We mould and fit out small workboats, and sell them to port authorities, coast guards and survey firms.
Those customers now ask for a fast boat without a crew, to watch harbours and coasts day and night: closed deck, camera mast, remote control.

1. Hull length 8.4 m. We plan 200 boats a year.
2. Payload 600 kg, in modules bolted to a level floor of at least 0.85 x 1.8 m, under cover and reached from above. Its fixing must take 2 g fore and aft.
3. At least 45 knots with little on board, and 500 nautical miles at 30 knots with the full payload, on marine diesel.
4. No more than 1,350 kg without fuel and payload.
5. It ships in a 40-foot container with a door 2.34 m wide and 2.28 m high. What stands on deck may come off.
6. Fully loaded, it must reach a ramp in 0.7 m of water.
7. The camera looks out from at least 1.7 m above the water at full load. Radar is needed too, and lights to COLREG for a power vessel under 12 m.
8. Each mooring point holds 5 kN.
9. The supply is 12 V. Electrical housings meet IP56, and the electronics keep running at full load when the air round them is at 45 °C.
10. Water that enters one compartment must not run into the next.
11. A stop on board and a stop by radio must each halt the engine and shut off fuel and sea water.
12. Build cost up to 190,000 euros, without payload.

We have no hall for laminating large parts by hand, and our bar stock comes in 6 m lengths.

## Design

**What range and payload ask for**

1. *Fuel.* 500 miles at 30 knots take 16.7 hours. Two tanks of 355 litres give about 690 usable litres, or 41 l/h. At 0.26 l/kWh that is 159 kW, 62% of a 257 kW diesel.
2. *Payload.* 600 kg weigh 5.9 kN. Surge at 2 g gives 11.8 kN. For slams I take 3 g, 17.7 kN, until sea trials give a better figure.

**Driving fast, yet reaching the ramp**

3. *A sterndrive.* The loaded waterline should lie 540 mm above the keel at the stern. A fixed shaft with a 390 mm propeller below the keel would draw 930 mm. A waterjet draws less, but needs an intake tunnel in the hull mould. A sterndrive tilts 35 degrees, which lifts the skeg to about 580 mm below the water. Engine and drive are bought complete, which suits the cost aim.
4. *Speed.* 3,800 rpm through 1.5:1 gives 2,533 rpm. With 740 mm pitch that is 31 m/s, or 61 knots without slip, so 45 knots leave 26% for slip.
5. *Steering.* An 8 kN electric actuator pulls a 225 mm tiller: 1,800 N m amidships. At the worse lock the lever shrinks to 187 mm, which leaves 1,490 N m. I estimate 1,200 N m of need: 4 kN of side force, 0.3 m behind the axis. The swing takes 225 of its 240 mm stroke.
6. *Trim.* At 45 knots the thrust is about 257 kW x 0.6 / 23 m/s = 6.7 kN. It acts 570 mm below the hinge: 3.8 kN m, against 4.0 rated. That 5% hangs on my guess of 0.6, so the drive's maker must confirm what it trims and holds before release. At lower speed the thrust grows. Check valves then hold the leg, and trimming may need less throttle.

**A hull without a laminating hall**

7. *Solid phenolic mouldings.* Hull, deck, covers, mast and stringers are cured in closed moulds. Hand-laid cored panels would be lighter, but there is no hall for them. A welded aluminium hull would cost long welds on every boat. The bottom is 11 mm thick. Over its widest free span, the 500 mm between the bow bulkhead and the frame ahead of it, a slam of 52 kPa bends it to 0.5 x 0.052 x (500/11)² = 54 MPa. Samples must prove that, wet and after many slams; if they break, the frames must stand closer.
8. *Beam 1,930 mm.* This leaves 205 mm on either side in the container door.
9. *Transom.* The drive wants 51 mm at 13 degrees: an 11 mm skin plus a 40 mm plywood core. Knees pass thrust on to two stringers, 572 mm apart to suit the engine mounts. Tapped bars inside the stringers take the M12 bolts.

**Shutting water in, and carrying the payload over the fuel**

10. *Three plywood bulkheads* make four watertight rooms. Flat panels are routed, so they need no moulds. Lead and hose seals in the engine bulkhead lie above the loaded waterline. Membrane breathers even out the pressure.
11. *Two tanks, not one.* A single tank over the same length would leave 2.58 m of the bottom without a frame higher than the stringers. Between two tanks stands a frame whose posts also carry the payload rails.
12. *Payload floor.* A 960 x 2,080 mm tray lies on five aluminium channels across two rails. Surge goes through eight M10 bolts into a 15 mm plywood panel between the topsides. Beside its hand hole it sees about 9 MPa.

**A mast that sees, breathes and comes off**

13. *Camera, radar and lights.* The camera's axis lies 2,852 mm above the skeg's tip, 1.93 m above the loaded waterline. The radar stands on a shelf ahead of it. Under 12 m, COLREG allows one all-round white light in place of masthead and stern lights, at least 1 m above the side lights. On the fairing it would stand only 370 mm above them. A 630 mm staff on the mast's head lifts it to 2,558 + 641 - 2,160 = 1,039 mm. The staff stands behind the camera, 293 mm from its lens when that looks astern. Being 22 mm thick, it hides about 4 degrees there, where a dome camera looks too.
14. *Engine air* enters through the mast's side slots, since openings low on deck would take in spray. It turns under a hood over a raised shaft. Hot air leaves by a blower under a second shaft, which has its own water trap.
15. *Shipping.* The mast stands on the engine cover with eight M8 bolts. Without it, and with the drive raised, the boat is about 1.63 m high.
16. *Covers.* Twenty M10 screws draw two covers onto sponge tape. Blind steel bushes stop them at the right squeeze and let no water through.

**Cool electronics and a sure stop**

17. *Heat.* The units give off 95 W in a sealed box. They are screwed through its back to two heat sinks, whose 40 fins have 40 x 2 x 0.035 x 0.34 = 0.95 m² of surface, less about a tenth for notches at the screws. The box hangs on the cool side of the engine bulkhead. I estimate 60 °C inside it at peak, in air of 45 °C. The units' ratings have yet to be compared with that.
18. *Stop.* Stop button, radio stop, fire-bottle switch and watchdog lie in series with one relay. When it drops, the engine halts, and spring-shut valves close fuel and sea water. Should its contacts weld, no stop works: a second relay in series isn't in the model yet, and must be added. Bilge pumps stay live.
19. *Leads and hoses.* Fuel returns end above the fuel, so a burst hose can't siphon. The lead into the drive leg has a bow over the bellows, which full lock takes up.

**Making**

- Mouldings: closed moulds, then drilled in jigs.
- Bulkheads, frames, transom core: plywood, routed and painted.
- Tanks, trays, hoods, electronics box: 5052 aluminium, laser-cut and folded. Tank tops, ends and baffles stay flat.
- Rails, bearers, bars: sawn from stock. The sheer band is butted, because one side is longer than a 6 m bar.
- Bushes, necks and spuds: turned.
- Bought: engine, drive, actuator, camera, radar, pumps, valves, batteries, lights.

**Assembly and service**

1. Bond transom core, stringers, knees, bulkheads and frames into the hull.
2. Fit tanks, six of the eight buoyancy blocks, rails, thrust panel and bearers.
3. Fit the stern bilge pump before the engine covers its place.
4. Bolt on the drive and actuator. Lower the engine, jack its feet level and shift the mounts in their slots.
5. Fit batteries and the electronics box, which is built on the bench.
6. Bond on the fitted-out deck and tape the joint from inside, going forward through the bulkhead hatches. Pass in the last buoyancy blocks.
7. Fit band, tray, mast and covers. Leak-test, then prove the stop.

For service, the covers lift by folding eyes. Fuses, fuel filter and strainer lie within reach of a side hatch.

**Check against the brief**

1. Length: met, 8,400 mm. With the drive raised, 9.4 m overall. 200 boats a year: not shown; cure times and the number of moulds have to be worked out.
2. Payload floor: met, 945 x 2,065 mm flat between the tray's bends, for 850 x 1,800 asked. 600 kg, surge and slam: to be tested, above all the rails' end brackets and the panel's bonds.
3. Speed and range: to be tested. With the bow up the fore tank empties first, so the control board shuts its valve, on the sender's signal, before it draws air.
4. Mass: missed. Hull and deck 612, engine and drive 600, mast 50, electrics and pumps 156, tanks and payload floor 130: about 1,550 kg, 15% over. That is the price of solid mouldings and plywood. Can you accept 1,550 kg? If not, the mouldings alone must lose 200 kg, more than a third of their mass. Whether cored ones from an outside yard can save that much, and at what price, has to be worked out.
5. Container: met, 1.93 m wide and 1.63 m high without mast and cradle. The door leaves 0.65 m of height for the cradle.
6. Ramp: about 0.58 m by estimate, to be tested afloat at full load.
7. Camera: 1.93 m by the same waterline, to be tested afloat. Radar: fitted; its view through the fairing, and astern past the mast's head, is to be tested. Lights: height met, the white light stands 1,039 mm above the side lights, where COLREG asks for 1 m. Arcs and ranges still need the lamps' certificates.
8. Mooring: to be tested. The 25 mm bar sees 5,000 x 120 / 4 / 1,534 = 98 MPa, but its welds and the deck round the cleat are unproven.
9. Supply: met, 12 V, with a converter for the 24 V camera. IP56 and heat: to be tested.
10. Compartments: to be tested with water.
11. Stop: the second relay must be added; then to be tested on each boat.
12. Cost: not costed yet; parts and hours must be summed against the 190,000 euros first. The bought engine and drive and the routed panels serve it.

The model below still has the solid mouldings. I won't release it until the second relay is added, the drive's maker has confirmed the trim, and either you accept the mass or lighter mouldings are drawn.

design.py (build123d, millimetres) builds the pieces and their assembly, and ends with product, the parts list, where each made piece names the folder of its shop programs. Part 1 of 6:

FILE: design.py
"""Uncrewed surface vessel of 8.4 m: composite planing hull, inboard diesel, sterndrive, sensor mast.

x points to starboard, y forward from the stern, z up from the tip of the skeg.
"""
import math
from functools import cache

from build123d import *


LAMINATE = "bakelite"
BOND = 0.1  # adhesive line
SIDES = (1, -1)  # starboard, port
UP, DOWN, FORE, AFT = Vector(0, 0, 1), Vector(0, 0, -1), Vector(0, 1, 0), Vector(0, -1, 0)
CLEAR = {3: 3.4, 4: 4.5, 5: 5.5, 6: 6.6, 8: 9, 10: 11, 12: 13.5, 16: 17.5}  # clearance holes by thread
PITCH = {3: 0.5, 4: 0.7, 5: 0.8, 6: 1, 8: 1.25, 10: 1.5, 12: 1.75, 16: 2}
TAP_DRILL = {6: 5, 8: 6.8, 10: 8.5, 12: 10.2}
ON_FLOOR = (Align.CENTER, Align.CENTER, Align.MIN)
HANGING = (Align.CENTER, Align.CENTER, Align.MAX)

# ---------------------------------------------------------------- hull
LENGTH, BEAM = 8400, 1930
KEEL, RIM, SHEER = 380, 1255, 1330  # the band runs from the hull's rim to the sheer
WIDEST, BOW_RADIUS, STERN_TAPER = 3000, 16400, 0.65  # the sheer in plan: a straight run, then one arc
STERN, STEM = 6, LENGTH - 5  # ends of the hull moulding; stern panel and bow fender make up the length
BAND, BAND_FROM, BAND_BUTT, FENDER = 3, 14, 0.5, 5
HULL_WALL, HULL_BOTTOM, TRANSOM_SKIN, TRANSOM = 7, 11, 11, 51  # the bottom takes a slam of 52 kPa
# The shoebox joint under the band: the deck's skirt stands on the hull's rim, and the gap to the tapered lip is filled with adhesive
SKIRT, JOINT_GAP, LIP_WALL, LIP_HIGH, LIP_TAPER, LIP_STERN = 4, 3, 4, 45, 1, 20
LIP_OUT = BAND + SKIRT + JOINT_GAP
LIP_IN = LIP_OUT + LIP_WALL
BOW_EYE_AT, BOW_EYE_LEGS = 1150, 50  # height on the stem
TRANSOM_KNUCKLE, UPPER_RAKE, DRIVE_RAKE = 1100, 2, 13  # standard sterndrive transom, 13 degrees and 51 thick
STEM_FROM, STEM_LEAN = 6000, 1.4  # forward of here the sections lean, until the last one is the stem's face
CHINE_FLAT, KNUCKLE_STEP = 0.06, 7
SPRAY_RAILS, RAIL_WIDTH = (0.4, 0.7), 0.042  # shares of the bottom's half width; narrow enough to cure solid
HULL_ROWS = [  # station, keel height, chine half width, chine height, knuckle height
    (0, 380, 850, 725, 1055), (600, 380, 853, 730, 1052), (1200, 380, 856, 735, 1049), (1800, 380, 857, 740, 1046),
    (2400, 380, 855, 745, 1044), (3000, 380, 846, 750, 1044), (3600, 380, 820, 754, 1045), (4200, 381, 770, 758, 1049),
    (4800, 389, 692, 763, 1056), (5400, 412, 590, 771, 1065), (6000, 458, 472, 783, 1076), (6600, 535, 347, 799, 1088),
    (7200, 630, 226, 818, 1100), (7800, 732, 115, 838, 1112), (STEM, 836, 16, 858, 1124)]

# ---------------------------------------------------------------- deck
DECK_WALL, SEAL_GAP, SKIRT_DRAFT = 5, 6, 0.75  # the covers' sponge, 10 thick, is squeezed to SEAL_GAP
STERN_RAKE, STERN_PANEL, STERN_FLANGE = 12, 6, 45
DECK_ROWS = [  # station, crown above the sheer, half width of the crown, shoulder radius
    (0, 436, 545, 150), (600, 416, 540, 175), (1200, 396, 530, 220), (1800, 375, 515, 285), (2400, 351, 497, 360),
    (3000, 323, 476, 440), (3600, 296, 452, 510), (4200, 272, 424, 560), (4800, 251, 390, 570), (5400, 230, 348, 540),
    (6000, 206, 297, 470), (6600, 177, 238, 380), (7200, 137, 171, 270), (7800, 80, 98, 155), (STEM, 12, 22, 40)]
# Outlines in plan are starboard halves.
ENGINE_COVER = [(440, 200), (548, 320), (612, 1050), (688, 1850), (400, 2170)]
PAYLOAD_COVER = [(425, 2250), (703, 1950), (692, 2630), (678, 3300), (652, 4030), (628, 4490), (380, 4750)]
COVER_CORNER, COVER_GAP, LEDGE, LEDGE_ROOT = 40, 4, 92, 10
SEAL_AT, SEAL_WIDE, LEDGE_CORNER = 70, 16, 26  # the seal lies inboard of the screws
CARLIN, CARLIN_DRAFT, CARLIN_TOPS = (11, 70), 0.6, (1760, 1690)  # the flange under each ledge's free edge: root, depth under the skin; where its taper starts
ENGINE_LATCHES = [(480, 305), (566, 1050), (638, 1835), (250, 2126)]
PAYLOAD_LATCHES = [(648, 2090), (640, 3000), (617, 3800), (583, 4470), (250, 2294), (250, 4706)]
COVER_RIBS, RIB_AT, RIB_DEEP, RIB_DRAFT, PAYLOAD_RIB_FROM = (2750, 3400, 4100), 104, 55, 0.7, 2356  # cross ribs, and one round the edge
MAST_RIBS = (1000, 1660)  # cross ribs of the engine cover, aft and ahead of the air shaft
CLEATS = [(768, 392), (632, 4790)]
CLEAT_ACROSS, CLEAT_PLATE, CLEAT_BOLTS, CLEAT_WELL, PAD = 280, 4, 246, 136, 12
SCUPPERS = [(592, 352), (760, 1910), (668, 4470)]

CLEAT_CUP, CLEAT_BAR, CLEAT_MOUTH, CLEAT_BACKING = (42, 1.5, 12), 25, (84, 120), 10  # cup: depth, wall, corner
LATCH_WASHER, LATCH_WASHER_FORM, LATCH_SPOT = (44, 7), (2, 28, 22.4), 1.5  # form: rim, top, countersink
LATCH_BUSH, BUSH_HOLE, BUSH_SPOT = (17.8, 38, 4, 19), 18, 0.5  # bush: body, flange, its thickness, length under the ledge
BUSH_THREAD, BUSH_DRILLED = 17, 21  # blind, so that no water passes
BOW_ANTENNA_AT, BOW_ANTENNA_SCREWS, PLUG_HOLE = 5810, 114, 25
LIFTING_EYES = [(310, 400), (340, 1990), (280, 2600), (240, 4400), (720, 1852)]  # two pairs on each cover and one on deck
DECK_FILLS, FILL_NECK, FILL_LONG, FILL_SCREWS, CAP_THREAD = (-825, -785), 50, 85, 72, 42  # on the port facet, abreast of each tank's middle
TANK_VENTS = [(-740, 3150), (-715, 4290)]  # high on the port facet, 550 above the loaded waterline
SERVICE_AT, SERVICE_HATCH, SERVICE_OPENING, SERVICE_SCREWS = (-815, 1580), (470, 250), (400, 180), (440, 220)  # on the port facet

# ---------------------------------------------------------------- mast
MAST_WALL, MAST_BACK, FAIRING_WALL, INNER_DRAFT = 5, 10, 4, 0.011  # the back takes the inspection plate's screws
MAST_FOOT, DECK_FALL = 1768, 1 / 30  # the plinth: its height over the stern, and its fall toward the bow
SHELF, MAST_TOP, HEAD_FRONT = 2200, 2540, 890
LID, WING = 10, 8
WING_SPAN, WING_AT, WING_CHORD, WING_TONGUE = 1030, 318, 120, (95, 570)
LID_SCREWS, WING_SCREWS = [(136, 410), (165, 620), (192, 845)], [(60, 430), (60, 540)]
STAFF_LIGHT_AT, HEAD_ANTENNA_AT, WHIP_AT, WHIP_LONG = 385, 490, (200, 295), 570
LIGHT_STAFF = (22, 630)  # diameter and length; it lifts the white light more than 1 m above the side lights
HATCH_AT, HATCH_HOLE, HATCH_FLANGE, HATCH_SCREWS = 2044, 146, 192, 170  # inspection plate on the pedestal's back
STERN_DOME_AT, UNDER_DOME_AT = 1911, 2325
SIDE_DOME, SIDE_HORN, SIDE_ENTRY, SIDE_LIGHT, TOP_PUCK = (770, 2443), (513, 2472), (392, 2492), (1565, 2160), (195, 1030)
FAIRING_BOSSES, FAIRING_LAPS = [(1280, 2005), (1720, 1825)], [(722, 2240), (850, 2370)]
GRILLE_FROM, GRILLE_TO = (740, 2170), (1834, 1725)
GRILLE_SHEET, GRILLE_FLANGE, GRILLE_SLOT, GRILLE_PITCH, GRILLE_RIMS = 1.5, 16, 45, 49, (8, 4)  # rims: at the bend, at the free edge
SLOT_PLATE_AT, SLOT_PLATE = 594, (112, 2)  # the grey plate across the slot: how far down the grille; length, sheet
PANE, PANE_AT, ENTRY_PLATE = 3, 2474, 2
NECK, NECK_LONG = 20, 32  # lights, domes and low aerials are the kinds with an M20 x 1.5 neck
SWITCH_NECK, SWITCH_HOLE, SWITCH_NOTCH = 22, 22.5, (11.4, 3.2)  # the 22 mm panel hole of IEC 60947-5-1; its notch: from the centre, wide
MAST_BOLTS = [(200, y) for y in (560, 950, 1350, 1740)]
MAST_WELL, MAST_DRAINS = [(172, 490), (172, 1620)], [(480, 1768), (1780, 1725)]
AIR_SHAFT, COAMING = (180, 480, 40), (7, 1772)  # width, length, corner; wall, top
EXTRACT_AT, EXTRACT_TOP, DUCT, BLOWER_BOLTS = 630, 1930, 145, (164, 164)  # the blower's own shaft; its mouth lies above the louvre's
LOUVRE_AT, LOUVRE_SPIGOT, EXTRACT_HOOD, EXTRACT_BOLTS, EXTRACT_DRAIN = 1865, 124, 196, 120, 6  # the hood's length, its bolts apart, and the gap under its ends
AIR_WINDOWS, AIR_WINDOW = [(1020, 1370, 2150), (1160, 1440, 2076), (1400, 1510, 2002)], 56  # from, to, height; how wide
HEAD_MOUTH, HEAD_THROAT = [(92, 362), (150, 850)], [(100, 660), (100, 850)]
HOOD_AT, HOOD, HOOD_BOLTS = 1270, (270, 225, 32, 560, 2), (306, 200)  # width, height, foot, length, sheet
RADAR_AT, RADAR_BOLTS, JUNCTION_AT, JUNCTION_SCREWS, JUNCTION_SOCKETS = 1160, (140, 220), 820, (120, 120), (110, 72, 20)  # sockets: boss, circle, height
STOP_BUTTON, KEY_SWITCH = (840, 1900), (950, 1900)  # on the port side
CAMERA_AT, CAMERA_R, CAMERA_SPLIT, CAMERA_SHOULDER, CAMERA_TILT, CAMERA_FORK = 772, 112, 112, 165, 302, 80
CAMERA_BOLTS = 160  # four M6 on this circle

# ---------------------------------------------------------------- structure
STRINGER_AT, STRINGER_TOP, STRINGER_RUN = 286, 630, (120, 4850)  # 572 between centres: the standard 22.5 inch engine beds
STRINGER_CROWN, STRINGER_FLANGE, STRINGER_WALL, STRINGER_DRAFT = 52, 115, 5, 6
BED_BAR, BED_BAR_RUN = (30, 15), (440, 4835)
KNEE = (250, 200, 30, 40)  # along the stringer, up the transom, toes, thick
LIMBERS_AT, LIMBER_HIGH = (300, 2290, 3590), 24  # ahead of transom, engine bulkhead and middle frame; above the bottom
LIMBER, LIMBER_HOLE = (26.7, 2.9, 150), 27  # 3/4 inch schedule 40 pipe: outside, wall, length
PANEL, LAND = 12, 2
ENGINE_BULKHEAD, PAYLOAD_BULKHEAD, BOW_BULKHEAD = 2220, 5000, 5988  # their aft faces
MIDDLE_FRAME, BAY_FRAME, FORE_FRAME, BOW_FRAME, FRAME_TOP = 3519, 4810, 5494, 6500, 930
CUT_OUT = (224, 440, 50, -290)  # for the drive: width, height, corner, middle below the transom's knuckle
SHIELD_BOLTS = [(side * 143, v) for side in SIDES for v in (-95, -290, -500)]
INNER_PLATE, ARM_BOLTS = 12, [(u, v) for u in (-660, -540) for v in (-83, -183)]  # round the steering actuator's foot
CORE_TOP = -32  # below the transom's knuckle
FOAM, FOAM_FLOOR, FOAM_SLOT = (200, 900, 290), 825, 120  # closed-cell blocks ahead of the payload bay; an arm reaches the drain plug through the slot
MANHOLE_AT, MANHOLE, MANHOLE_OPENING, MANHOLE_SCREWS = 1315, (590, 390), (530, 330), (560, 360)  # in both forward bulkheads
DRAIN_AT, DRAIN, DRAIN_SCREWS = 37, 25, 42  # above the keel; hole; screws apart
BREATHER, BREATHER_SCREWS = 60, (66, 66)  # hole; screws apart
BREATHERS_AT = {ENGINE_BULKHEAD: (-340, 1560), PAYLOAD_BULKHEAD: (-400, 1420), BOW_BULKHEAD: (-530, 1290)}  # high on each aft face
THRUST_FROM, THRUST_PANEL, THRUST_LAND, THRUST_BOLTS = 4520, 15, 4, (4570, 4670, 4770, 4870)  # the panel lies on the rails, up to the payload bulkhead
HAND_HOLE_AT, HAND_HOLE = 4830, (280, 200)
EXHAUST_AT, EXHAUST_BORE, EXHAUST_BOLTS, EXHAUST_BACKING = (430, -120), 127, 176, (170, 3)  # for 5 inch wet exhaust hose; the backing's side and sheet
BILGE_OUTLETS, OUTLET_LEVEL, SIDE_OUTLET = (600, 700), 1200, 2600  # 280 above the loaded waterline: two on the upper transom, one on the port topside
SKIN_THREAD, SKIN_HOLE, SKIN_LONG, HOSE_TAIL = 33.2, 34, 70, 40  # G1; each tail takes two clamps
BILGE_HOSE, VENT_HOSE, FUEL_HOSE, FILL_HOSE, WATER_HOSE = (25, 32), (16, 25), (10, 18), (38, 48), (32, 42)  # bore and outside
SEACOCK_AT, SEACOCK_PAD, SEACOCK_BOLTS = (92, 1460), (140, 20), 96  # beside the keel, where the bottom stays wet at speed
STRAINER_AT = (1580, 930)  # its foot on the port topside, under the service hatch
ANODES = [(300, -440), (-300, -440)]
ANODE_BOLTS = [(-70, 0), (70, 0)]

# ---------------------------------------------------------------- engine and sterndrive
GIMBAL = Vector(0, -45, 790)  # steering, trim and input axes cross here
STEER, TRIM = 30, (-5, 35)
UPRIGHT_Y, PROPELLER_Z, PROPELLER_PITCH, REDUCTION = -290, -570, 740, 1.5  # from the gimbal
TILLER, TILLER_Z, ACTUATOR_FOOT = 225, 195, Vector(-620, 185, 985)
SWIVEL_PIN, SWIVEL_BUSH = 40, 46
EYE, FORK = 20, 39.8  # the eyes of tiller and actuator, and the forks round them
TRIM_X, TRIM_FRONT, TRIM_REAR = 136, (0, -135), (-440, -105)
ENGINE_AT, ENGINE_FEET, MOUNT_BOLTS, MOUNT_HIGH = 300, (560, 1260), 140, 95
MOUNT_BODY, MOUNT_STUD, MOUNT_SLOT = 58, 155, 12  # to align the engine, its feet are jacked on the studs and the mounts shifted in their slots
RISER_AT, RISER_TOP, SHIFT = 450, 1430, 3  # the exhaust's crest lies 510 above the loaded waterline; neutral lies SHIFT from either gear
PUMP_BRIDGE_AT, PUMP_BRIDGE = 1675, (70, 438, 260, 3)  # half floor, floor height, length, sheet
PUMP_BRACKET, PUMP_BRACKET_FOOT = (100, 110, 100, 3), 418  # width, shelf, leg, sheet; on the transom, just over the keel
STERN_PUMP_AT, PUMP_BRACKET_SCREWS = 56, [(side * 30, up) for side in SIDES for up in (35, 85)]  # from the bracket's corner

# ---------------------------------------------------------------- tanks and payload bay
TANKS_AT, TANK_LONG, TANK_SHEET, TANK_PAD = (2885, 4165), 1070, 3, 3
TANK_FLOOR, TANK_WIDE, TANK_BILGE, TANK_HIGH = 380, 640, 150, 305  # half widths and heights: 355 litres each
TANK_BAFFLES, TANK_NECK = (-321, -107, 107, 321), (-560, 0)
TANK_SPUDS = {"Fuel pickup": (-150, -370), "Fuel return": (0, 214), "Vent elbow": (560, 420), "Fuel sender": (150, -420)}
LUG, LUG_HOLE = (70, 80, 5), 50
VALVE_AT, VALVE_LONG, VALVE_COIL = 16, 46, (32, 62)  # from the pick-up's axis; the coil's diameter and top
RAIL, RAIL_AT, RAIL_FOOT, RAIL_END, RAIL_GAUGE = (50, 100, 5), STRINGER_AT, 1000, 40, 28  # channel; its holes lie RAIL_GAUGE from its back
BRACKET, BRACKET_BOLTS = (110, 95, 120, 6), (64, 80)  # width, shelf, leg, sheet; bolts apart and below the shelf
TRAY, TRAY_AT, TRAY_BOLTS, MODULE_HOLES = (960, 2080, 70, 3), 3450, 360, (140, 420)  # the holes lie over the bearers
BEARER, BEARERS_AT, BEARER_GAUGE = (40, 50, 4), (-900, -450, 0, 450, 900), 22  # channel

# ---------------------------------------------------------------- electrics
BATTERY, BATTERY_AT, BATTERY_TRAY, BATTERY_POSTS = (173, 330, 215), 1985, (680, 337, 40, 3), (45, 110)  # the largest BCI group 31 case
BATTERY_BOLTS, BATTERY_PAD = (-140, 140), (5, 3.4)  # pad: free and squeezed
STRAP, CHOCK, CHOCK_GAUGE, TIE_ROD = (40, 3, 620), (40, 4, 320), 25.5, 300  # square tube and angle: side, wall, length
BOX, BOX_AT, BOX_POSTS, BOX_SEAL = (500, 350, 105, 2), 1420, (450, 300), (5, 3.4)  # seal: free and squeezed
BOX_MOUNT = (40, 40, 20)  # diameter, height, stud
SINK, SINK_GAP = (296, 340, 5), 2  # each heat sink's width, length and base; the gap between the two
FIN, FIN_PITCH, FIN_ROUND, FIN_NOTCH = (2.7, 35), 12.5, 0.8, 23  # thickness and height; the notch lets a driver reach a unit's screw
SINK_PIN, SINK_PINS, SINK_PIN_HOLES = (4, 8), (250, 310), (3.98, 4.5)  # ISO 2338; the pins apart; their holes in sink and box
AFT_ROW, FORE_ROW = 28, 70  # the rows of glands, from the box's back
GLANDS = {"engine": (-189, AFT_ROW), "run": (-147, FORE_ROW), "seacock": (-147, AFT_ROW), "valves": (-189, FORE_ROW), "fire": (-105, AFT_ROW),
          "control": (-63, FORE_ROW), "bilge": (-63, AFT_ROW), "senders": (21, FORE_ROW), "supply": (-21, AFT_ROW), "data": (21, AFT_ROW),
          "payload": (63, FORE_ROW), "mast supply": (105, AFT_ROW), "heading": (147, FORE_ROW), "aerials": (147, AFT_ROW), "converter": (189, FORE_ROW)}  # along the lower wall
BOX_BREATHER_AT = (-105, FORE_ROW)  # among the glands, where no water stands on it
AFT_LEADS = {"Bulkhead seal": ("engine", "seacock", "fire", "bilge", "payload"), "Trunk seal": ("run", "control", "data", "mast supply", "converter"), "Supply seal": ("supply", "aerials")}
LEAD_LEVELS = {AFT_ROW: 1160, FORE_ROW: 1120}  # the height at which the lead of each row of glands passes the bulkhead
BOARD, BOARD_AT, BOARD_HOLES, STANDOFF = (140, 115, 2), (-90, -68), (130, 105), 8
TERMINALS = {"run": (-47, -50.5), "stops": (-23, -50.5), "mast": (9, -50.5), "supply": (46, -50.5), "signals": (-10, 50.5), "computer": (20, 50.5), "radio": (45, 50.5)}
BOX_UNITS = {"Computer": ((-95, 75), (170, 115, 58)), "Network switch": ((60, 85), (100, 75, 32)), "Radio": ((165, 60), (70, 110, 36)),
             "Converter": ((145, -75), (115, 70, 34)), "Inertial unit": ((45, -10), (50, 50, 26)), "Box fan": ((-215, 70), (60, 60, 25)),
             "Satellite receiver": ((41, -85), (80, 60, 28)), "AIS transponder": ((-200, -60), (64, 110, 30))}  # place and size
WALL_UNITS = {"Isolator": ([(-170, 960), (0, 960), (170, 960)], (90, 44)), "Bus bar": ([(-300, 1060)], (150, 22)), "Fuse block": ([(-650, 1385)], (150, 90)),
              "Standby fuse block": ([(-490, 1450)], (100, 70)), "Fuel filter": ([(-700, 1180)], (130, 50)), "Extinguisher": ([(690, 1170)], (160, 180)),
              "Charge splitter": ([(-470, 830)], (150, 80)), "Vented loop": ([(340, 1520), (490, 1520)], (120, 40))}  # places and screws; fuses and filter lie by the service hatch
BAY_UNITS = {"Bay pump": ([(-650, 1180)], (110, 140)), "Suction foot": ([(0, 480)], (70, 40))}  # on the bulkhead's forward face
PAYLOAD_SOCKET, SOCKET_SCREWS, TRIM_PUMP_AT, TRIM_PUMP_SCREWS = (-400, 1300), (48, 48), (660, -260), (130, 150)
LEAD, HOSE_LEVEL, FORE_SEAL, PUMP_SEAL = 6, 985, (330, 1500), (-500, 1250)
BILGE_LANE = (205, 600)  # the stern pump's hose and lead run along the stringers' inner flanks
SEALS_AT = {name: [(-GLANDS[lead][0], LEAD_LEVELS[GLANDS[lead][1]]) for lead in leads] + [PUMP_SEAL] * (name == "Bulkhead seal") for name, leads in AFT_LEADS.items()}
SEALS_AT["Fuel hose seal"] = [(-400 - 60 * k, HOSE_LEVEL) for k in range(4)]
SEAL_SIZES = {"Bulkhead seal": (LEAD, 20), "Trunk seal": (8, 20), "Supply seal": (10, 20), "Fuel hose seal": (FUEL_HOSE[1], 32)}  # bore and hole
PILOT = 3.5  # for the 4.8 pan-head screws


# ================================================================ helpers
def tan(degrees):
    return math.tan(math.radians(degrees))


def both(half):
    """A closed outline from its starboard half."""
    return [*half, *((-p[0], *p[1:]) for p in reversed(half) if p[0] > 1e-6)]


def facing(at, normal, along=None):
    """The plane through a point; its x axis lies as near as it can to `along`."""
    normal = Vector(normal).normalized()
    along = Vector(along or ((0, 1, 0) if abs(normal.X) > 0.5 else (1, 0, 0)))
    return Plane(at, x_dir=along - normal * along.dot(normal), z_dir=normal)


def across(y):
    """The transverse plane at y, with the boat's x and z as its axes."""
    return Plane.XZ.offset(-y)


def to_port(plane):
    flip = lambda v: Vector(-v.X, v.Y, v.Z)
    return Plane(flip(plane.origin), x_dir=flip(plane.x_dir), z_dir=flip(plane.z_dir))


def pair(plane):
    return [plane, to_port(plane)]


def spots(plane, points, lift=0):
    """Planes parallel to one, at points in it."""
    return [Plane(plane.from_local_coords((u, v, lift)), plane.x_dir, plane.z_dir) for u, v in points]


def circle_of(count, diameter, start=0):
    return [(diameter / 2 * math.cos(a), diameter / 2 * math.sin(a)) for a in (math.radians(start + 360 * k / count) for k in range(count))]


def grid_of(wide, long):
    return [(u * wide / 2, v * long / 2) for u in SIDES for v in SIDES]


def drill(holes):
    """Drills (planes, diameter, depth) into the part being built; each plane lies on the face where its drill enters."""
    for planes, diameter, depth, *kind in holes:
        with Locations(*planes):
            Hole(diameter / 2, depth)
            if "blind tap" in kind:
                Hole(TAP_DRILL[diameter] / 2, depth + kind[1])


def facetted(planes, inset=0):
    """The convex body behind some planes."""
    with BuildPart() as body:
        with Locations((0, 1000, 2000)):
            Box(2000, 4000, 2000)
        for plane in planes:
            split(bisect_by=plane.offset(-inset), keep=Keep.BOTTOM)
    return body.part


def prism(half, grow=0, radius=0, low=RIM, high=2000):
    """An upright prism on a symmetric outline, given by its starboard half."""
    with BuildPart() as body:
        with BuildSketch(Plane.XY.offset(low)) as sketch:
            Polygon(*both(half), align=None)
            if grow:
                offset(amount=grow, kind=Kind.INTERSECTION)
            if radius:
                fillet(sketch.vertices(), radius + grow)
        extrude(amount=high - low, dir=UP)
    return body.part


def turned(profile, plane=Plane.XY):
    """The solid that a profile of (radius, height) gives about a plane's normal."""
    with BuildPart() as body:
        with BuildSketch(Plane(plane.origin, plane.x_dir, -plane.y_dir)):
            Polygon(*profile, align=None)
        revolve(axis=Axis(plane.origin, plane.z_dir))
    return body.part


def faired(sections):
    """A solid faired through evenly spaced sections, as on a lines plan.

    A section lists its starboard half from the bottom up; a list among its points is a round through them.
    """
    starboard = [[Edge.make_spline(run, parameters=list(range(len(run)))) for run in zip(*(g if isinstance(g, list) else [g] for g in group))]
                 for group in zip(*sections)]
    port = [[line.mirror(Plane.YZ) for line in reversed(group)] for group in reversed(starboard) if (group[0] @ 0).X > 0]
    groups = starboard + port
    strips = [Face.make_surface_from_curves(a[-1], b[0]) for a, b in zip(groups, groups[1:] + groups[:1])]
    strips += [Shell.make_loft([Wire([line]) for line in group]).face() for group in groups if len(group) > 1]
    ends = [Face(Wire([face.edges().sort_by(Axis.Y)[k] for face in strips])) for k in (0, -1)]
    return Solid(Shell(strips + ends)).fix()


def behind(plane, depth):
    """The far side of a wall, facing the other way."""
    return Plane(plane.origin - plane.z_dir * depth, plane.x_dir, -plane.z_dir)


def level(x, y, z):
    return Plane((x, y, z))


def lifted(planes, by):
    return [plane.offset(by) for plane in planes]


def block(x, y, z, mode=Mode.ADD):
    """A box between limits, in the part being built."""
    with Locations(tuple(min(limits) for limits in (x, y, z))):
        Box(*(abs(b - a) for a, b in (x, y, z)), align=Align.MIN, mode=mode)


def rod(start, way, diameter, long, mode=Mode.ADD):
    """A cylinder from a point along a direction, in the part being built."""
    with Locations(facing(start, way)):
        Cylinder(diameter / 2, long, align=ON_FLOOR, mode=mode)


def ring(bore, outside, low, high, plane=Plane.XY):
    return turned([(bore / 2, low), (outside / 2, low), (outside / 2, high), (bore / 2, high)], plane)


def pipe(corners, diameter, bend):
    """A round bar, bent at the corners of its middle line."""
    with BuildPart() as bar:
        with BuildLine() as path:
            FilletPolyline(*corners, radius=bend)
        with BuildSketch(facing(corners[0], Vector(corners[1]) - corners[0])):
            Circle(diameter / 2)
        sweep(path=path.line)
    return bar.part


def bend_radius(sheet):
    return 1.5 * sheet if sheet > 2 else 1.25 * sheet


def folded(corners, sheet, wide):
    """A strip bent along a middle line whose corners lie in XZ; its width lies along y."""
    with BuildPart() as strip:
        with BuildSketch(Plane.XZ):
            with BuildLine():
                FilletPolyline(*corners, radius=bend_radius(sheet) + sheet / 2)
            trace(line_width=sheet)
        extrude(amount=wide / 2, both=True)
    return strip.part


def pan(wide, long, high, sheet):
    """A floor with four walls folded up, by its outside sizes; the corners are welded."""
    radius = bend_radius(sheet)
    edge = radius + sheet
    with BuildPart() as part:
        for span, run, turn in ((wide, long, 0), (long, wide, 90)):
            reach = (span - sheet) / 2
            add(folded([(-reach, high), (-reach, sheet / 2), (reach, sheet / 2), (reach, high)], sheet, run - 2 * edge), rotation=(0, 0, turn))
            with Locations(Rot(0, 0, turn)), Locations((reach, 0, edge + sheet), (-reach, 0, edge + sheet)):
                Box(sheet, run - 2 * sheet - 0.5, high - edge - sheet, align=ON_FLOOR)
    return part.part


# ================================================================ hull
BOW_ARC_FROM = WIDEST - BOW_RADIUS * math.sin(math.radians(STERN_TAPER))


def half_breadth(y, inset=0):
    radius = BOW_RADIUS - inset
    on_arc = max(y, BOW_ARC_FROM)
    return BEAM / 2 - BOW_RADIUS + math.sqrt(radius**2 - (on_arc - WIDEST) ** 2) - (on_arc - y) * tan(STERN_TAPER)


def sheer_plan(z, inset, aft, fore):
    """The sheer's outline at height z, set in from the band's outside."""
    with BuildSketch(Plane.XY.offset(z)) as plan:
        with BuildLine():
            edge = [(half_breadth(y, inset), y) for y in (aft, BOW_ARC_FROM, WIDEST, fore)]
            for side in SIDES:
                run = [(side * x, y) for x, y in edge]
                Line(*run[:2])
                ThreePointArc(*run[1:])
            for x, y in (edge[0], edge[-1]):
                Line((x, y), (-x, y))
        make_face()
    return plan.sketch


def hull_lines(row):
    """Starboard points of one section: keel, chine flat, chine, knuckle, rim."""
    station, keel, wide, chine, knuckle = row
    lean = STEM_LEAN * (max(station - STEM_FROM, 0) / (STEM - STEM_FROM)) ** 2
    rim = half_breadth(station, BAND)
    side = lambda z: wide + (rim - wide) * (z - chine) / (RIM - chine)
    half = [(0, keel), (wide * (1 - CHINE_FLAT), chine), (wide, chine), (side(knuckle), knuckle), (side(RIM + 5), RIM + 5)]
    return [Vector(x, station - lean * (RIM - z), z) for x, z in half]


def hull_section(row):
    """The outside at one station, with spray rails, chine flat and the knuckle's step."""
    keel, flat, chine, knuckle, rim = hull_lines(row)
    half = [keel]
    for share in SPRAY_RAILS:
        root, back = (keel + (flat - keel) * f for f in (share, share + RAIL_WIDTH * 1.2))
        half += [root, root + Vector(flat.X * RAIL_WIDTH, 0, 0), back]
    step = Vector(min(KNUCKLE_STEP, chine.X / 8), 0, 0)
    return [*half, flat, chine, knuckle - step, knuckle + (rim - knuckle) * 0.015, rim]


def hull_inside(k, depth=0):
    """Points of the inner skin at row k, or `depth` further in: keel, chine flat, chine, rim."""
    wall, topside = HULL_BOTTOM + depth, HULL_WALL + depth
    keel, flat, chine, _, rim = here = hull_lines(HULL_ROWS[k])
    aft, fore = (hull_lines(HULL_ROWS[i]) for i in (max(k - 1, 0), min(k + 1, len(HULL_ROWS) - 1)))
    square = Vector(1, 0, 0).cross(rim - keel)
    inward = lambda a, b, j: (here[b] - here[a]).cross(fore[j] - aft[j]).normalized()

    def moved(j, n1, d1, n2, d2):
        return here[j] + (n2.cross(square) * d1 + square.cross(n1) * d2) / n1.dot(n2.cross(square))

    points = [moved(0, inward(0, 1, 0), wall, Vector(1, 0, 0), 0), moved(1, inward(0, 1, 1), wall, UP, wall),
              moved(2, UP, wall, inward(2, 4, 2), topside + KNUCKLE_STEP / 2), moved(4, inward(2, 4, 4), LIP_IN - BAND + 0.5, UP, 0)]
    points[2].X = max(points[2].X, 5)
    points[1].X = min(max(points[1].X, 3), points[2].X - 2)
    points[0] = min(points[0], Vector(0, points[1].Y - 2 * STEM_LEAN, points[1].Z - 2), key=lambda p: p.Z)
    return points


def fair_points(sections, y):
    """Where the lines through some sections pass station y."""
    lines = [Edge.make_spline(run, parameters=list(range(len(run)))) for run in zip(*sections)]
    return [line.intersect(across(y)).vertex().center() for line in lines]


def hull_at(y):
    """Keel, chine flat, chine and rim in x and z, just clear of the inner skin over a bulkhead's thickness."""
    hull = [fair_points([hull_inside(k, 2 * BOND) for k in range(len(HULL_ROWS))], at) for at in (y, y + PANEL)]
    return [(min(a.X, b.X), max(a.Z, b.Z)) for a, b in zip(*hull)]


def land_spans(y, flat):
    """From and to, in x; the keel and the stringers lie between them."""
    return [(50, STRINGER_AT - STRINGER_FLANGE - 35), (STRINGER_AT + STRINGER_FLANGE + 35, flat - 30)] if y < STRINGER_RUN[1] else [(50, flat - 30)]


# The square edge of a bulkhead or frame is bonded to moulded lands
def bulkhead_lands(y):
    keel, flat = (Vector(x, y + PANEL / 2, z + LAND) for x, z in hull_at(y)[:2])
    with BuildPart() as lands:
        for span in land_spans(y, flat.X):
            low, high = (keel + (flat - keel) * (x / flat.X) for x in span)
            for plane in pair(facing((low + high) / 2, (flat - keel).cross(FORE), flat - keel)):
                with BuildSketch(plane):
                    Rectangle((high - low).length - 10, PANEL + 8)
                extrude(amount=-12, taper=-45)
    return lands.part


@cache
def thrust_edge(inset):
    """The topside at the height of the rails' top, at both ends of the thrust panel: x and y."""
    sides = [(y, *hull_at(y - PANEL)[2:]) for y in (THRUST_FROM, PAYLOAD_BULKHEAD - BOND)]
    return [(round(x0 + (x1 - x0) * (RAIL_TOP - z0) / (z1 - z0) - inset, 1), y) for y, (x0, z0), (x1, z1) in sides]


def thrust_lands():
    """A step in each topside, on which the thrust panel is bonded."""
    (aft_x, aft), (fore_x, fore) = thrust_edge(THRUST_LAND)
    with BuildPart() as lands:
        with BuildSketch(Plane.XY.offset(RAIL_TOP - BOND)):
            Polygon((aft_x, aft), (BEAM / 2, aft), (BEAM / 2, fore - 10), (fore_x + 1, fore - 10), align=None)
            mirror(about=Plane.YZ)
        extrude(amount=-40, taper=-1)
    return lands.part


UPPER_TRANSOM = facing((0, STERN, RIM), (0, -1, -tan(UPPER_RAKE)))
DRIVE_FACE = facing((0, STERN + (RIM - TRANSOM_KNUCKLE) * tan(UPPER_RAKE), TRANSOM_KNUCKLE), (0, -1, -tan(DRIVE_RAKE)))
STERN_FACE = facing((0, STERN, RIM), (0, -1, tan(STERN_RAKE)))
NOSE_FACE = facing((0, STEM, RIM), (0, 1, SKIRT_DRAFT / (SHEER - RIM)))
CORE_FACE = behind(DRIVE_FACE, TRANSOM)
UPPER_SKIN = LIP_STERN + 1 - STERN
EXHAUST_SEAT = spots(DRIVE_FACE, [EXHAUST_AT])[0]
BOW_EYE_SEAT = facing((0, STEM - STEM_LEAN * (RIM - BOW_EYE_AT), BOW_EYE_AT), (0, 1, -STEM_LEAN))


def transom_windows():
    """What the two slides of the hull's mould leave open: the drive's cut-out and the exhaust."""
    wide, high, corner, middle = CUT_OUT
    with BuildPart() as windows:
        with BuildSketch(across(-20)):
            with Locations((0, DRIVE_FACE.from_local_coords((0, middle, 0)).Z)):
                RectangleRounded(wide + 4, high + 4, corner + 2)
            with Locations((EXHAUST_SEAT.origin.X, EXHAUST_SEAT.origin.Z)):
                Circle(EXHAUST_BORE / 2 + 6)
        extrude(amount=-200, taper=0.7)
    return windows.part


@cache
def hull_outside():
    with BuildPart() as body:
        add(faired([hull_section(row) for row in HULL_ROWS]))
        for plane in (Plane.XY.offset(RIM), UPPER_TRANSOM, DRIVE_FACE):
            split(bisect_by=plane, keep=Keep.BOTTOM)
        loft([sheer_plan(RIM, LIP_OUT, STERN, STEM - LIP_OUT), sheer_plan(RIM + LIP_HIGH, LIP_OUT + LIP_TAPER, STERN + LIP_HIGH * tan(STERN_RAKE), STEM - LIP_OUT - LIP_TAPER)], ruled=True)
        add(transom_windows(), mode=Mode.SUBTRACT)
    return body.part


@cache
def hull_room():
    stem = hull_lines(HULL_ROWS[-1])
    with BuildPart() as room:
        add(faired([hull_inside(k) for k in range(len(HULL_ROWS))]))
        for plane in (Plane.XY.offset(RIM), DRIVE_FACE.offset(-TRANSOM_SKIN), facing((0, STERN + UPPER_SKIN, RIM), UPPER_TRANSOM.z_dir),
                      facing((0, stem[0].Y, stem[0].Z), (0, 1, -STEM_LEAN)).offset(-TRANSOM_SKIN)):
            split(bisect_by=plane, keep=Keep.BOTTOM)
        add([bulkhead_lands(y) for y in (ENGINE_BULKHEAD, MIDDLE_FRAME, BAY_FRAME, PAYLOAD_BULKHEAD, FORE_FRAME, BOW_BULKHEAD, BOW_FRAME)], mode=Mode.SUBTRACT)
        add(thrust_lands(), mode=Mode.SUBTRACT)
        loft([sheer_plan(RIM, LIP_IN, LIP_STERN, STEM - LIP_IN), sheer_plan(RIM + LIP_HIGH + 5, LIP_IN - 0.5, LIP_STERN - 0.5, STEM - LIP_IN + 0.5)], ruled=True)
    return room.part


@cache
def hold(depth):
    """The hull's inside, a little further in."""
    return faired([hull_inside(k, depth) for k in range(len(HULL_ROWS))])


@cache
def seacock_seat():
    point, normal = hull_outside().find_intersection_points(Axis((*SEACOCK_AT, 0), UP))[0]
    return facing(point, normal if normal.Z < 0 else -normal, FORE).offset(BOND)


@cache
def side_outlet():
    """Its seat on the port topside, and the wall's thickness there."""
    point, normal = hull_outside().find_intersection_points(Axis((-BEAM, SIDE_OUTLET, OUTLET_LEVEL), (1, 0, 0)))[0]
    seat = facing(point, normal if normal.X < 0 else -normal).offset(BOND)
    inner, _ = hull_room().find_intersection_points(Axis(seat.origin, -seat.z_dir))[0]
    return seat, (inner - seat.origin).length + BOND


@cache
def strainer_seat():
    point, normal = hull_room().find_intersection_points(Axis((-BEAM, *STRAINER_AT), (1, 0, 0)))[0]
    return facing(point, normal if normal.X > 0 else -normal).offset(BOND)


def transom_outlets():
    return spots(UPPER_TRANSOM, [(x, OUTLET_LEVEL - RIM) for x in BILGE_OUTLETS])


def bow_eye_legs():
    return spots(BOW_EYE_SEAT, [(0, side * BOW_EYE_LEGS / 2) for side in SIDES])


def exhaust_bolts():
    return spots(EXHAUST_SEAT, circle_of(4, EXHAUST_BOLTS, 45))


def anode_bolts():
    return [(u + du, v + dv) for u, v in ANODES for du, dv in ANODE_BOLTS]


def hull_holes():
    through = TRANSOM_SKIN + 3
    return [(spots(DRIVE_FACE, SHIELD_BOLTS + ARM_BOLTS), CLEAR[12], through), (exhaust_bolts() + spots(DRIVE_FACE, anode_bolts()), CLEAR[6], through),
            (transom_outlets() + [side_outlet()[0]], SKIN_HOLE, UPPER_SKIN + 3), ([seacock_seat()], 43, HULL_BOTTOM + 6), (bow_eye_legs(), CLEAR[12], through)]


def make_hull():
    with BuildPart() as hull:
        add(hull_outside())
        add(hull_room(), mode=Mode.SUBTRACT)
        drill(hull_holes())
    return hull.part


def band_path():
    """Middle of the band: where it starts, its straight run, and the angle of its arc."""
    radius = BOW_RADIUS - BAND / 2
    start = Vector(half_breadth(BAND_FROM, BAND / 2), BAND_FROM, (RIM + SHEER) / 2)
    run = (WIDEST - radius * math.sin(math.radians(STERN_TAPER)) - BAND_FROM) / math.cos(math.radians(STERN_TAPER))
    return start, run, radius, round(math.degrees(math.asin((STEM - 2 - WIDEST) / radius)) + STERN_TAPER, 3)


# Bars come 6000 long, so the band is butted where its straight run ends
def make_aft_band():
    with BuildPart() as band:
        with BuildSketch(across(0)):
            Rectangle(BAND, SHEER - RIM)
        extrude(amount=band_path()[1] - BAND_BUTT, dir=FORE)
    return band.part


def make_fore_band():
    _, run, radius, angle = band_path()
    with BuildPart() as band:
        with BuildSketch(across(run)):
            Rectangle(BAND, SHEER - RIM)
        revolve(axis=Axis((-radius, run, 0), UP), revolution_arc=angle)
    return band.part


def band_places():
    start = band_path()[0]
    return [Plane(Pos(start) * Rot(0, 0, -STERN_TAPER)), Plane(Pos(-start.X, start.Y, start.Z) * Rot(0, 0, STERN_TAPER) * Rot(0, 180, 0))]


def make_bow_fender():
    with BuildPart() as fender:
        with BuildSketch():
            RectangleRounded(2 * round(half_breadth(STEM)), SHEER - RIM + 6, 8)
        extrude(amount=FENDER)
    return fender.part


# ================================================================ deck
def deck_lines(row, depth):
    """Starboard points of one section, `depth` under the skin: foot of the facet, corner of the crown."""
    station, high, crown, _ = row
    edge = half_breadth(station, BAND + 2)
    slope = math.atan2(high - 1, edge - crown)
    foot = edge - (DECK_WALL + 1 if depth else 0)
    return [(foot, SHEER + 1 + (edge - foot) * math.tan(slope) - depth / math.cos(slope)), (crown - depth * math.tan(slope / 2), SHEER + high - depth)]


def deck_section(row, depth):
    station, radius = row[0], row[3] - depth
    (x0, z0), (x1, z1) = deck_lines(row, depth)
    slope = math.atan2(z1 - z0, x0 - x1)
    centre = Vector(x1 - radius * math.tan(slope / 2), station, z1 - radius)
    shoulder = [centre + Vector(math.sin(slope * f), 0, math.cos(slope * f)) * radius for f in (1, 0.75, 0.5, 0.25, 0)]
    return [Vector(x0, station, RIM + 20), Vector(x0, station, z0), shoulder]


@cache
def deck_body(depth=0):
    """The deck's smooth form, `depth` under its skin."""
    return faired([deck_section(row, depth) for row in DECK_ROWS])


@cache
def on_deck(x, y):
    """The plane that touches the deck over a point in plan; its x axis points forward."""
    point, normal = deck_body().find_intersection_points(Axis((x, y, 3000), DOWN))[0]
    return facing(point, normal if normal.Z > 0 else -normal, FORE)


LEDGE_DEEP = DECK_WALL + SEAL_GAP
BUSH_TOP = LEDGE_DEEP - BUSH_SPOT - 0.3  # the cover is drawn down onto it
COVERS, LATCHES = (ENGINE_COVER, PAYLOAD_COVER), ENGINE_LATCHES + PAYLOAD_LATCHES


@cache
def cleat_seats():
    """Flat seats of the four cleats, just proud of the facets."""
    return [seat for x, y in CLEATS for seat in pair(on_deck(x, y).offset(1))]


def deck_pad(seat, outline, deep):
    """A pad behind a seat, with upright walls so that it leaves the mould."""
    with BuildPart() as pad:
        extrude(Face(Wire.make_polygon([seat.from_local_coords((u, v, 0)) for u, v in outline])), amount=deep / seat.z_dir.Z, dir=DOWN)
    return pad.part


def cleat_pad(seat, across_flats, deep):
    return deck_pad(seat, circle_of(8, across_flats / math.cos(math.pi / 8), 22.5), deep)


def service_seat():
    """Flat, and proud of the twisted facet at all four corners."""
    return on_deck(*SERVICE_AT).offset(3)


def service_pad(sizes, grow, top, deep):
    """A pad with cut corners, `top` under the service hatch's seat."""
    u, v = (size / 2 + grow for size in sizes)
    return deck_pad(service_seat().offset(-top), both([(u - 15, -v), (u, 15 - v), (u, v - 15), (u - 15, v)]), deep)


def service_screws(lift=0):
    long, wide = SERVICE_SCREWS
    return spots(service_seat(), [(u, side * wide / 2) for u in (-180, 0, 180) for side in SIDES] + [(side * long / 2, 0) for side in SIDES], lift)


def fill_seats():
    return [on_deck(x, y).offset(BOND) for x, y in zip(DECK_FILLS, TANKS_AT)]


def fill_screws(lift=0):
    return [p for seat in fill_seats() for p in spots(seat, circle_of(3, FILL_SCREWS), lift)]


def vent_seats():
    return [on_deck(x, y).offset(BOND) for x, y in TANK_VENTS]


def antenna_screws(lift=0):
    return spots(on_deck(0, BOW_ANTENNA_AT), circle_of(3, BOW_ANTENNA_SCREWS), lift)


@cache
def deck_outside():
    with BuildPart() as body:
        out = BAND + BOND
        loft([sheer_plan(RIM, out, 0, STEM + 2), sheer_plan(SHEER, out + SKIRT_DRAFT, 0, STEM + 2)], ruled=True)
        add(deck_body())
        for plane in (STERN_FACE, NOSE_FACE):
            split(bisect_by=plane, keep=Keep.BOTTOM)
        for outline in COVERS:
            add(prism(outline, 0, COVER_CORNER, SHEER) - deck_body(LEDGE_DEEP), mode=Mode.SUBTRACT)
            add(prism(outline, -LEDGE, LEDGE_CORNER + LEDGE, SHEER), mode=Mode.SUBTRACT)
        for seat in cleat_seats():
            add(cleat_pad(seat, CLEAT_ACROSS + 8, PAD))
            add(Pos(0, 0, 30) * cleat_pad(seat.offset(-PAD / 2), CLEAT_WELL + 22, 50), mode=Mode.SUBTRACT)
        add(service_pad(SERVICE_HATCH, 4, 0, PAD))
        add(Pos(0, 0, 30) * service_pad(SERVICE_OPENING, 0, PAD / 2, 50), mode=Mode.SUBTRACT)
    return body.part


def carlins(outline, top, aft=0):
    """The flange that hangs from a ledge's free edge, and keeps the ledge up against the seal between the screws; it tapers downward from `top`."""
    root, deep = CARLIN
    with BuildSketch() as outer:
        Polygon(*both(outline), align=None)
        offset(amount=root + 1 - LEDGE, kind=Kind.INTERSECTION)
        split(bisect_by=across(aft), keep=Keep.BOTTOM)
    with BuildSketch() as inner:
        Polygon(*both(outline), align=None)
        offset(amount=1 - LEDGE, kind=Kind.INTERSECTION)
    with BuildPart() as flange:
        extrude(outer.sketch.moved(Pos(0, 0, top)), amount=top - SHEER - 60, dir=DOWN, taper=CARLIN_DRAFT)
        extrude(inner.sketch.moved(Pos(0, 0, top)), amount=top - SHEER - 60, dir=DOWN, taper=-CARLIN_DRAFT, mode=Mode.SUBTRACT)
        add(deck_body().moved(Pos(0, 0, -deep)), mode=Mode.SUBTRACT)
    return flange.part

@cache
def deck_room():
    inner = BAND + SKIRT
    foot, corner = deck_lines(DECK_ROWS[0], STERN_FLANGE)
    run = (foot[0] - corner[0]) / (corner[1] - foot[1])
    sill = SHEER - DECK_WALL
    with BuildPart() as ledges:  # and the land that the engine bulkhead is bonded to
        add([prism(outline, LEDGE_ROOT, COVER_CORNER, SHEER) for outline in COVERS])
        block((-BEAM / 2, BEAM / 2), (ENGINE_BULKHEAD - 8, ENGINE_BULKHEAD + PANEL + 12), (SHEER, 2000))
        add(deck_body(LEDGE_DEEP + DECK_WALL), mode=Mode.SUBTRACT)
    with BuildPart() as room:
        add(deck_body(DECK_WALL))
        add(ledges.part, mode=Mode.SUBTRACT)
        add([carlins(ENGINE_COVER, CARLIN_TOPS[0]), carlins(PAYLOAD_COVER, CARLIN_TOPS[1], ENGINE_BULKHEAD + PANEL + 30)], mode=Mode.SUBTRACT)
        add(service_pad(SERVICE_HATCH, 14, 6, PAD - 6), mode=Mode.SUBTRACT)
        for seat in cleat_seats():
            add(cleat_pad(seat.offset(-3), CLEAT_ACROSS + 50, PAD - 3), mode=Mode.SUBTRACT)
        split(bisect_by=STERN_FACE.offset(-DECK_WALL), keep=Keep.BOTTOM)
        split(bisect_by=across(STEM - LIP_OUT - 1), keep=Keep.TOP)
        loft([sheer_plan(RIM, inner, 0, STEM - inner), sheer_plan(sill, inner + SKIRT_DRAFT, 0, STEM - inner - SKIRT_DRAFT)], ruled=True)
        with BuildSketch(across(0)) as mouth:  # inside the stern flange
            Polygon(*both([(foot[0] - (sill - 5 - foot[1]) * run, sill - 5), corner]), align=None)
            fillet(mouth.vertices().group_by(Axis.Y)[-1], DECK_ROWS[0][3] - STERN_FLANGE)
        extrude(amount=140, dir=FORE)
        split(bisect_by=STERN_FACE.offset(3), keep=Keep.BOTTOM)
        add([dish(behind(seat, LEDGE_DEEP + DECK_WALL), LATCH_BUSH[1] + 1, BUSH_SPOT, 2.5) for seat in latch_seats(LATCHES)])
    return room.part


def latch_seats(points, depth=0):
    return [seat.offset(-depth) for x, y in points for seat in pair(on_deck(x, y))]


def dish(seat, across_floor, deep, rise):
    """A flat seat sunk into a curved face; its flank is shallow enough to leave the mould."""
    with BuildPart() as recess:
        with BuildSketch(seat.offset(-deep)):
            RegularPolygon(across_floor / 2, 16, major_radius=False, rotation=11.25)
        with BuildSketch(seat.offset(rise)):
            RegularPolygon(across_floor / 2 + (deep + rise) * tan(50), 16, major_radius=False, rotation=11.25)
        loft(ruled=True)
    return recess.part


def washer_dishes(latches):
    return [dish(seat, LATCH_WASHER[0] + 1, LATCH_SPOT, LATCH_SPOT) for seat in latch_seats(latches)]


def cleat_bolts(lift=0):
    return [p for seat in cleat_seats() for p in spots(seat, circle_of(8, CLEAT_BOLTS, 22.5), lift)]


def deck_holes():
    return [(latch_seats(LATCHES, LEDGE_DEEP), BUSH_HOLE, 9), (cleat_bolts(), CLEAR[8], PAD + 3), ([on_deck(0, BOW_ANTENNA_AT)], PLUG_HOLE, 9), (antenna_screws(), CLEAR[6], 9),
            (fill_seats(), FILL_NECK + 1, 9), (vent_seats(), NECK + 0.5, 9), (latch_seats(LIFTING_EYES[4:]), CLEAR[10], 9), (fill_screws(), CLEAR[6], 9), (service_screws(), PILOT + 0.3, PAD + 3)]


def make_deck():
    with BuildPart() as deck:
        add(deck_outside())
        add(deck_room(), mode=Mode.SUBTRACT)
        drill(deck_holes())
    return deck.part


PLINTH = facing((0, 0, MAST_FOOT), (0, DECK_FALL, 1))
PLINTH_PLAN = [(66, 286), (264, 434), (252, 1910)]


def on_plinth(x, y, lift=0):
    return facing((x, y, MAST_FOOT - y * DECK_FALL), PLINTH.z_dir).offset(lift)


def plinth_layer(grow, top, bottom):
    with BuildPart() as layer:
        add(prism(PLINTH_PLAN, grow, 8))
        split(bisect_by=PLINTH.offset(top), keep=Keep.BOTTOM)
        split(bisect_by=PLINTH.offset(bottom), keep=Keep.TOP)
    return layer.part


def engine_cover_outside():
    with BuildPart() as body:
        add(deck_body())
        add(prism(ENGINE_COVER, -COVER_GAP, COVER_CORNER, SHEER), mode=Mode.INTERSECT)
        add(plinth_layer(0, 0, -6))
        wide, long, corner = AIR_SHAFT
        wall, top = COAMING
        with BuildSketch(level(0, HOOD_AT, top - 72)):  # the coaming keeps the mast's water out of the air shaft
            RectangleRounded(wide + 2 * wall, long + 2 * wall, corner + wall)
        extrude(amount=72, taper=1)
        with BuildSketch(level(0, HOOD_AT, top)):
            RectangleRounded(wide, long, corner)
        extrude(amount=-90, taper=1, mode=Mode.SUBTRACT)
        with BuildSketch(level(0, EXTRACT_AT, EXTRACT_TOP)):  # the blower's shaft stands up inside the extract hood
            Circle(DUCT / 2)
        extrude(amount=MAST_FOOT - 28 - EXTRACT_TOP, taper=-0.6)
        for y, z, bore in ((EXTRACT_AT, EXTRACT_TOP, DUCT - 2 * DECK_WALL), (JUNCTION_AT, MAST_FOOT, JUNCTION_SOCKETS[0] + 6)):
            with BuildSketch(level(0, y, z)):
                Circle(bore / 2)
            extrude(amount=MAST_FOOT - 90 - z, taper=0.6, mode=Mode.SUBTRACT)
        add(washer_dishes(ENGINE_LATCHES), mode=Mode.SUBTRACT)
    return body.part


def cover_ribs(outline, top, aft=0, stations=()):
    """Under a cover: a rib round the edge, which presses the seal between the screws, and cross ribs; they taper downward from `top`."""
    deep, root = 330, 11
    with BuildSketch() as plan:
        Polygon(*both(outline), align=None)
        offset(amount=-RIB_AT, kind=Kind.INTERSECTION)
        split(bisect_by=across(aft), keep=Keep.BOTTOM)
    with BuildSketch() as bays:
        add(plan.sketch)
        offset(amount=-root, kind=Kind.INTERSECTION)
        for y in stations:
            with Locations((0, y)):
                Rectangle(BEAM, root, mode=Mode.SUBTRACT)
    with BuildPart() as ribs:
        extrude(plan.sketch.moved(Pos(0, 0, top)), amount=deep, dir=DOWN, taper=RIB_DRAFT)
        for bay in bays.faces():
            extrude(bay.moved(Pos(0, 0, top)), amount=deep, dir=DOWN, taper=-RIB_DRAFT, mode=Mode.SUBTRACT)
        add(deck_body().moved(Pos(0, 0, -RIB_DEEP)), mode=Mode.SUBTRACT)
    return ribs.part


def engine_cover_room():
    with BuildPart() as room:
        add(deck_body(DECK_WALL))
        add(cover_ribs(ENGINE_COVER, SHEER + 440, stations=MAST_RIBS), mode=Mode.SUBTRACT)
        add(plinth_layer(8, 0, -PAD) & prism(ENGINE_COVER, -RIB_AT - 5), mode=Mode.SUBTRACT)
    return room.part


def mast_bolts(lift=0):
    return [on_plinth(side * x, y, lift) for x, y in MAST_BOLTS for side in SIDES]


def hood_bolts(lift=0):
    """Of spray hood and extract hood."""
    return spots(on_plinth(0, HOOD_AT), grid_of(*HOOD_BOLTS), lift) + spots(on_plinth(0, EXTRACT_AT), grid_of(HOOD_BOLTS[0], EXTRACT_BOLTS), lift)


def blower_bolts(lift=0):
    return spots(on_plinth(0, EXTRACT_AT), grid_of(*BLOWER_BOLTS), lift)


def cover_holes(latches, eyes):
    return [(latch_seats(latches + eyes), CLEAR[10], 9)]


def engine_cover_holes():
    through = PAD + 3
    return [*cover_holes(ENGINE_LATCHES, LIFTING_EYES[:2]), (mast_bolts(), CLEAR[8], through),
            (hood_bolts() + blower_bolts() + spots(on_plinth(0, JUNCTION_AT), grid_of(*JUNCTION_SCREWS)), CLEAR[6], through)]


def payload_cover_holes():
    return cover_holes(PAYLOAD_LATCHES, LIFTING_EYES[2:4])


def make_engine_cover():
    with BuildPart() as cover:
        add(engine_cover_outside())
        add(engine_cover_room(), mode=Mode.SUBTRACT)
        drill(engine_cover_holes())
    return cover.part


def payload_cover_outside():
    with BuildPart() as body:
        add(deck_body())
        add(prism(PAYLOAD_COVER, -COVER_GAP, COVER_CORNER, SHEER), mode=Mode.INTERSECT)
        add(washer_dishes(PAYLOAD_LATCHES), mode=Mode.SUBTRACT)
    return body.part


def payload_cover_room():
    with BuildPart() as room:
        add(deck_body(DECK_WALL))
        add(cover_ribs(PAYLOAD_COVER, SHEER + 360, PAYLOAD_RIB_FROM, COVER_RIBS), mode=Mode.SUBTRACT)
    return room.part


def make_payload_cover():
    with BuildPart() as cover:
        add(payload_cover_outside())
        add(payload_cover_room(), mode=Mode.SUBTRACT)
        drill(payload_cover_holes())
    return cover.part


def cover_seal(outline):
    """Sponge tape on the ledge, as it lies squeezed under the cover."""
    with BuildPart() as seal:
        add(prism(outline, -SEAL_AT, LEDGE_CORNER + LEDGE, SHEER))
        add(prism(outline, -SEAL_AT - SEAL_WIDE, LEDGE_CORNER + LEDGE, SHEER), mode=Mode.SUBTRACT)
        add(deck_body(DECK_WALL), mode=Mode.INTERSECT)
        add(deck_body(LEDGE_DEEP), mode=Mode.SUBTRACT)
    return seal.part


def make_engine_cover_seal():
    return cover_seal(ENGINE_COVER)


def make_payload_cover_seal():
    return cover_seal(PAYLOAD_COVER)


def make_latch_washer():
    wide, high = LATCH_WASHER
    rim, top, sink = LATCH_WASHER_FORM
    return turned([(CLEAR[10] / 2, 0), (wide / 2, 0), (wide / 2, rim), (top / 2, high), (sink / 2, high), (CLEAR[10] / 2, high - (sink - CLEAR[10]) / 2)])


def make_latch_bush():
    """With a blind M10 thread; its flange is bonded under the ledge, and takes the screw's torque."""
    body, flange, thick, long = LATCH_BUSH
    with BuildPart() as bush:
        add(turned([(0, -long), (body / 2, -long), (body / 2, BUSH_TOP - 0.5), (body / 2 - 0.5, BUSH_TOP), (0, BUSH_TOP)]))
        Cylinder(flange / 2, thick, align=HANGING)
        drill([([level(0, 0, BUSH_TOP)], 10, BUSH_THREAD, "blind tap", BUSH_DRILLED - BUSH_THREAD)])
    return bush.part


def make_stern_panel():
    rise = 1 / math.cos(math.radians(STERN_RAKE))
    (x0, z0), (x1, z1) = deck_lines(DECK_ROWS[0], 0)
    fall = (z1 - RIM) * tan(STERN_RAKE) * DECK_FALL
    with BuildPart() as panel:
        with BuildSketch() as outline:
            Polygon(*both([(x0 + 1, 0), (x0 + 1, (z0 - RIM) * rise), (x1, (z1 - fall - RIM) * rise)]), align=None)
            fillet(outline.vertices().group_by(Axis.Y)[-1], DECK_ROWS[0][3])
        extrude(amount=STERN_PANEL)
    return panel.part


def spout_groove():
    with BuildPart() as groove:
        with BuildSketch(Plane.XZ):
            Polygon((-5, 0), (5, 0), (0, 6), align=None)
        extrude(amount=50, both=True)
    return groove.part


def make_gutter_spout():
    """Leads the water off a corner of the cover's gutter."""
    with BuildPart() as spout:
        with BuildSketch():
            Polygon((-42, 26), (42, 26), (8, -44), (-8, -44), align=None)
        with BuildSketch(Plane.XY.offset(12)):
            Polygon((-34, 22), (34, 22), (6, -10), (-6, -10), align=None)
        loft()
        add(spout_groove(), mode=Mode.SUBTRACT)
    return spout.part


def spout_seats():
    return [facing(seat.origin, seat.z_dir, FORE * math.copysign(1, seat.origin.X)).offset(BOND) for x, y in SCUPPERS for seat in pair(on_deck(x, y))]
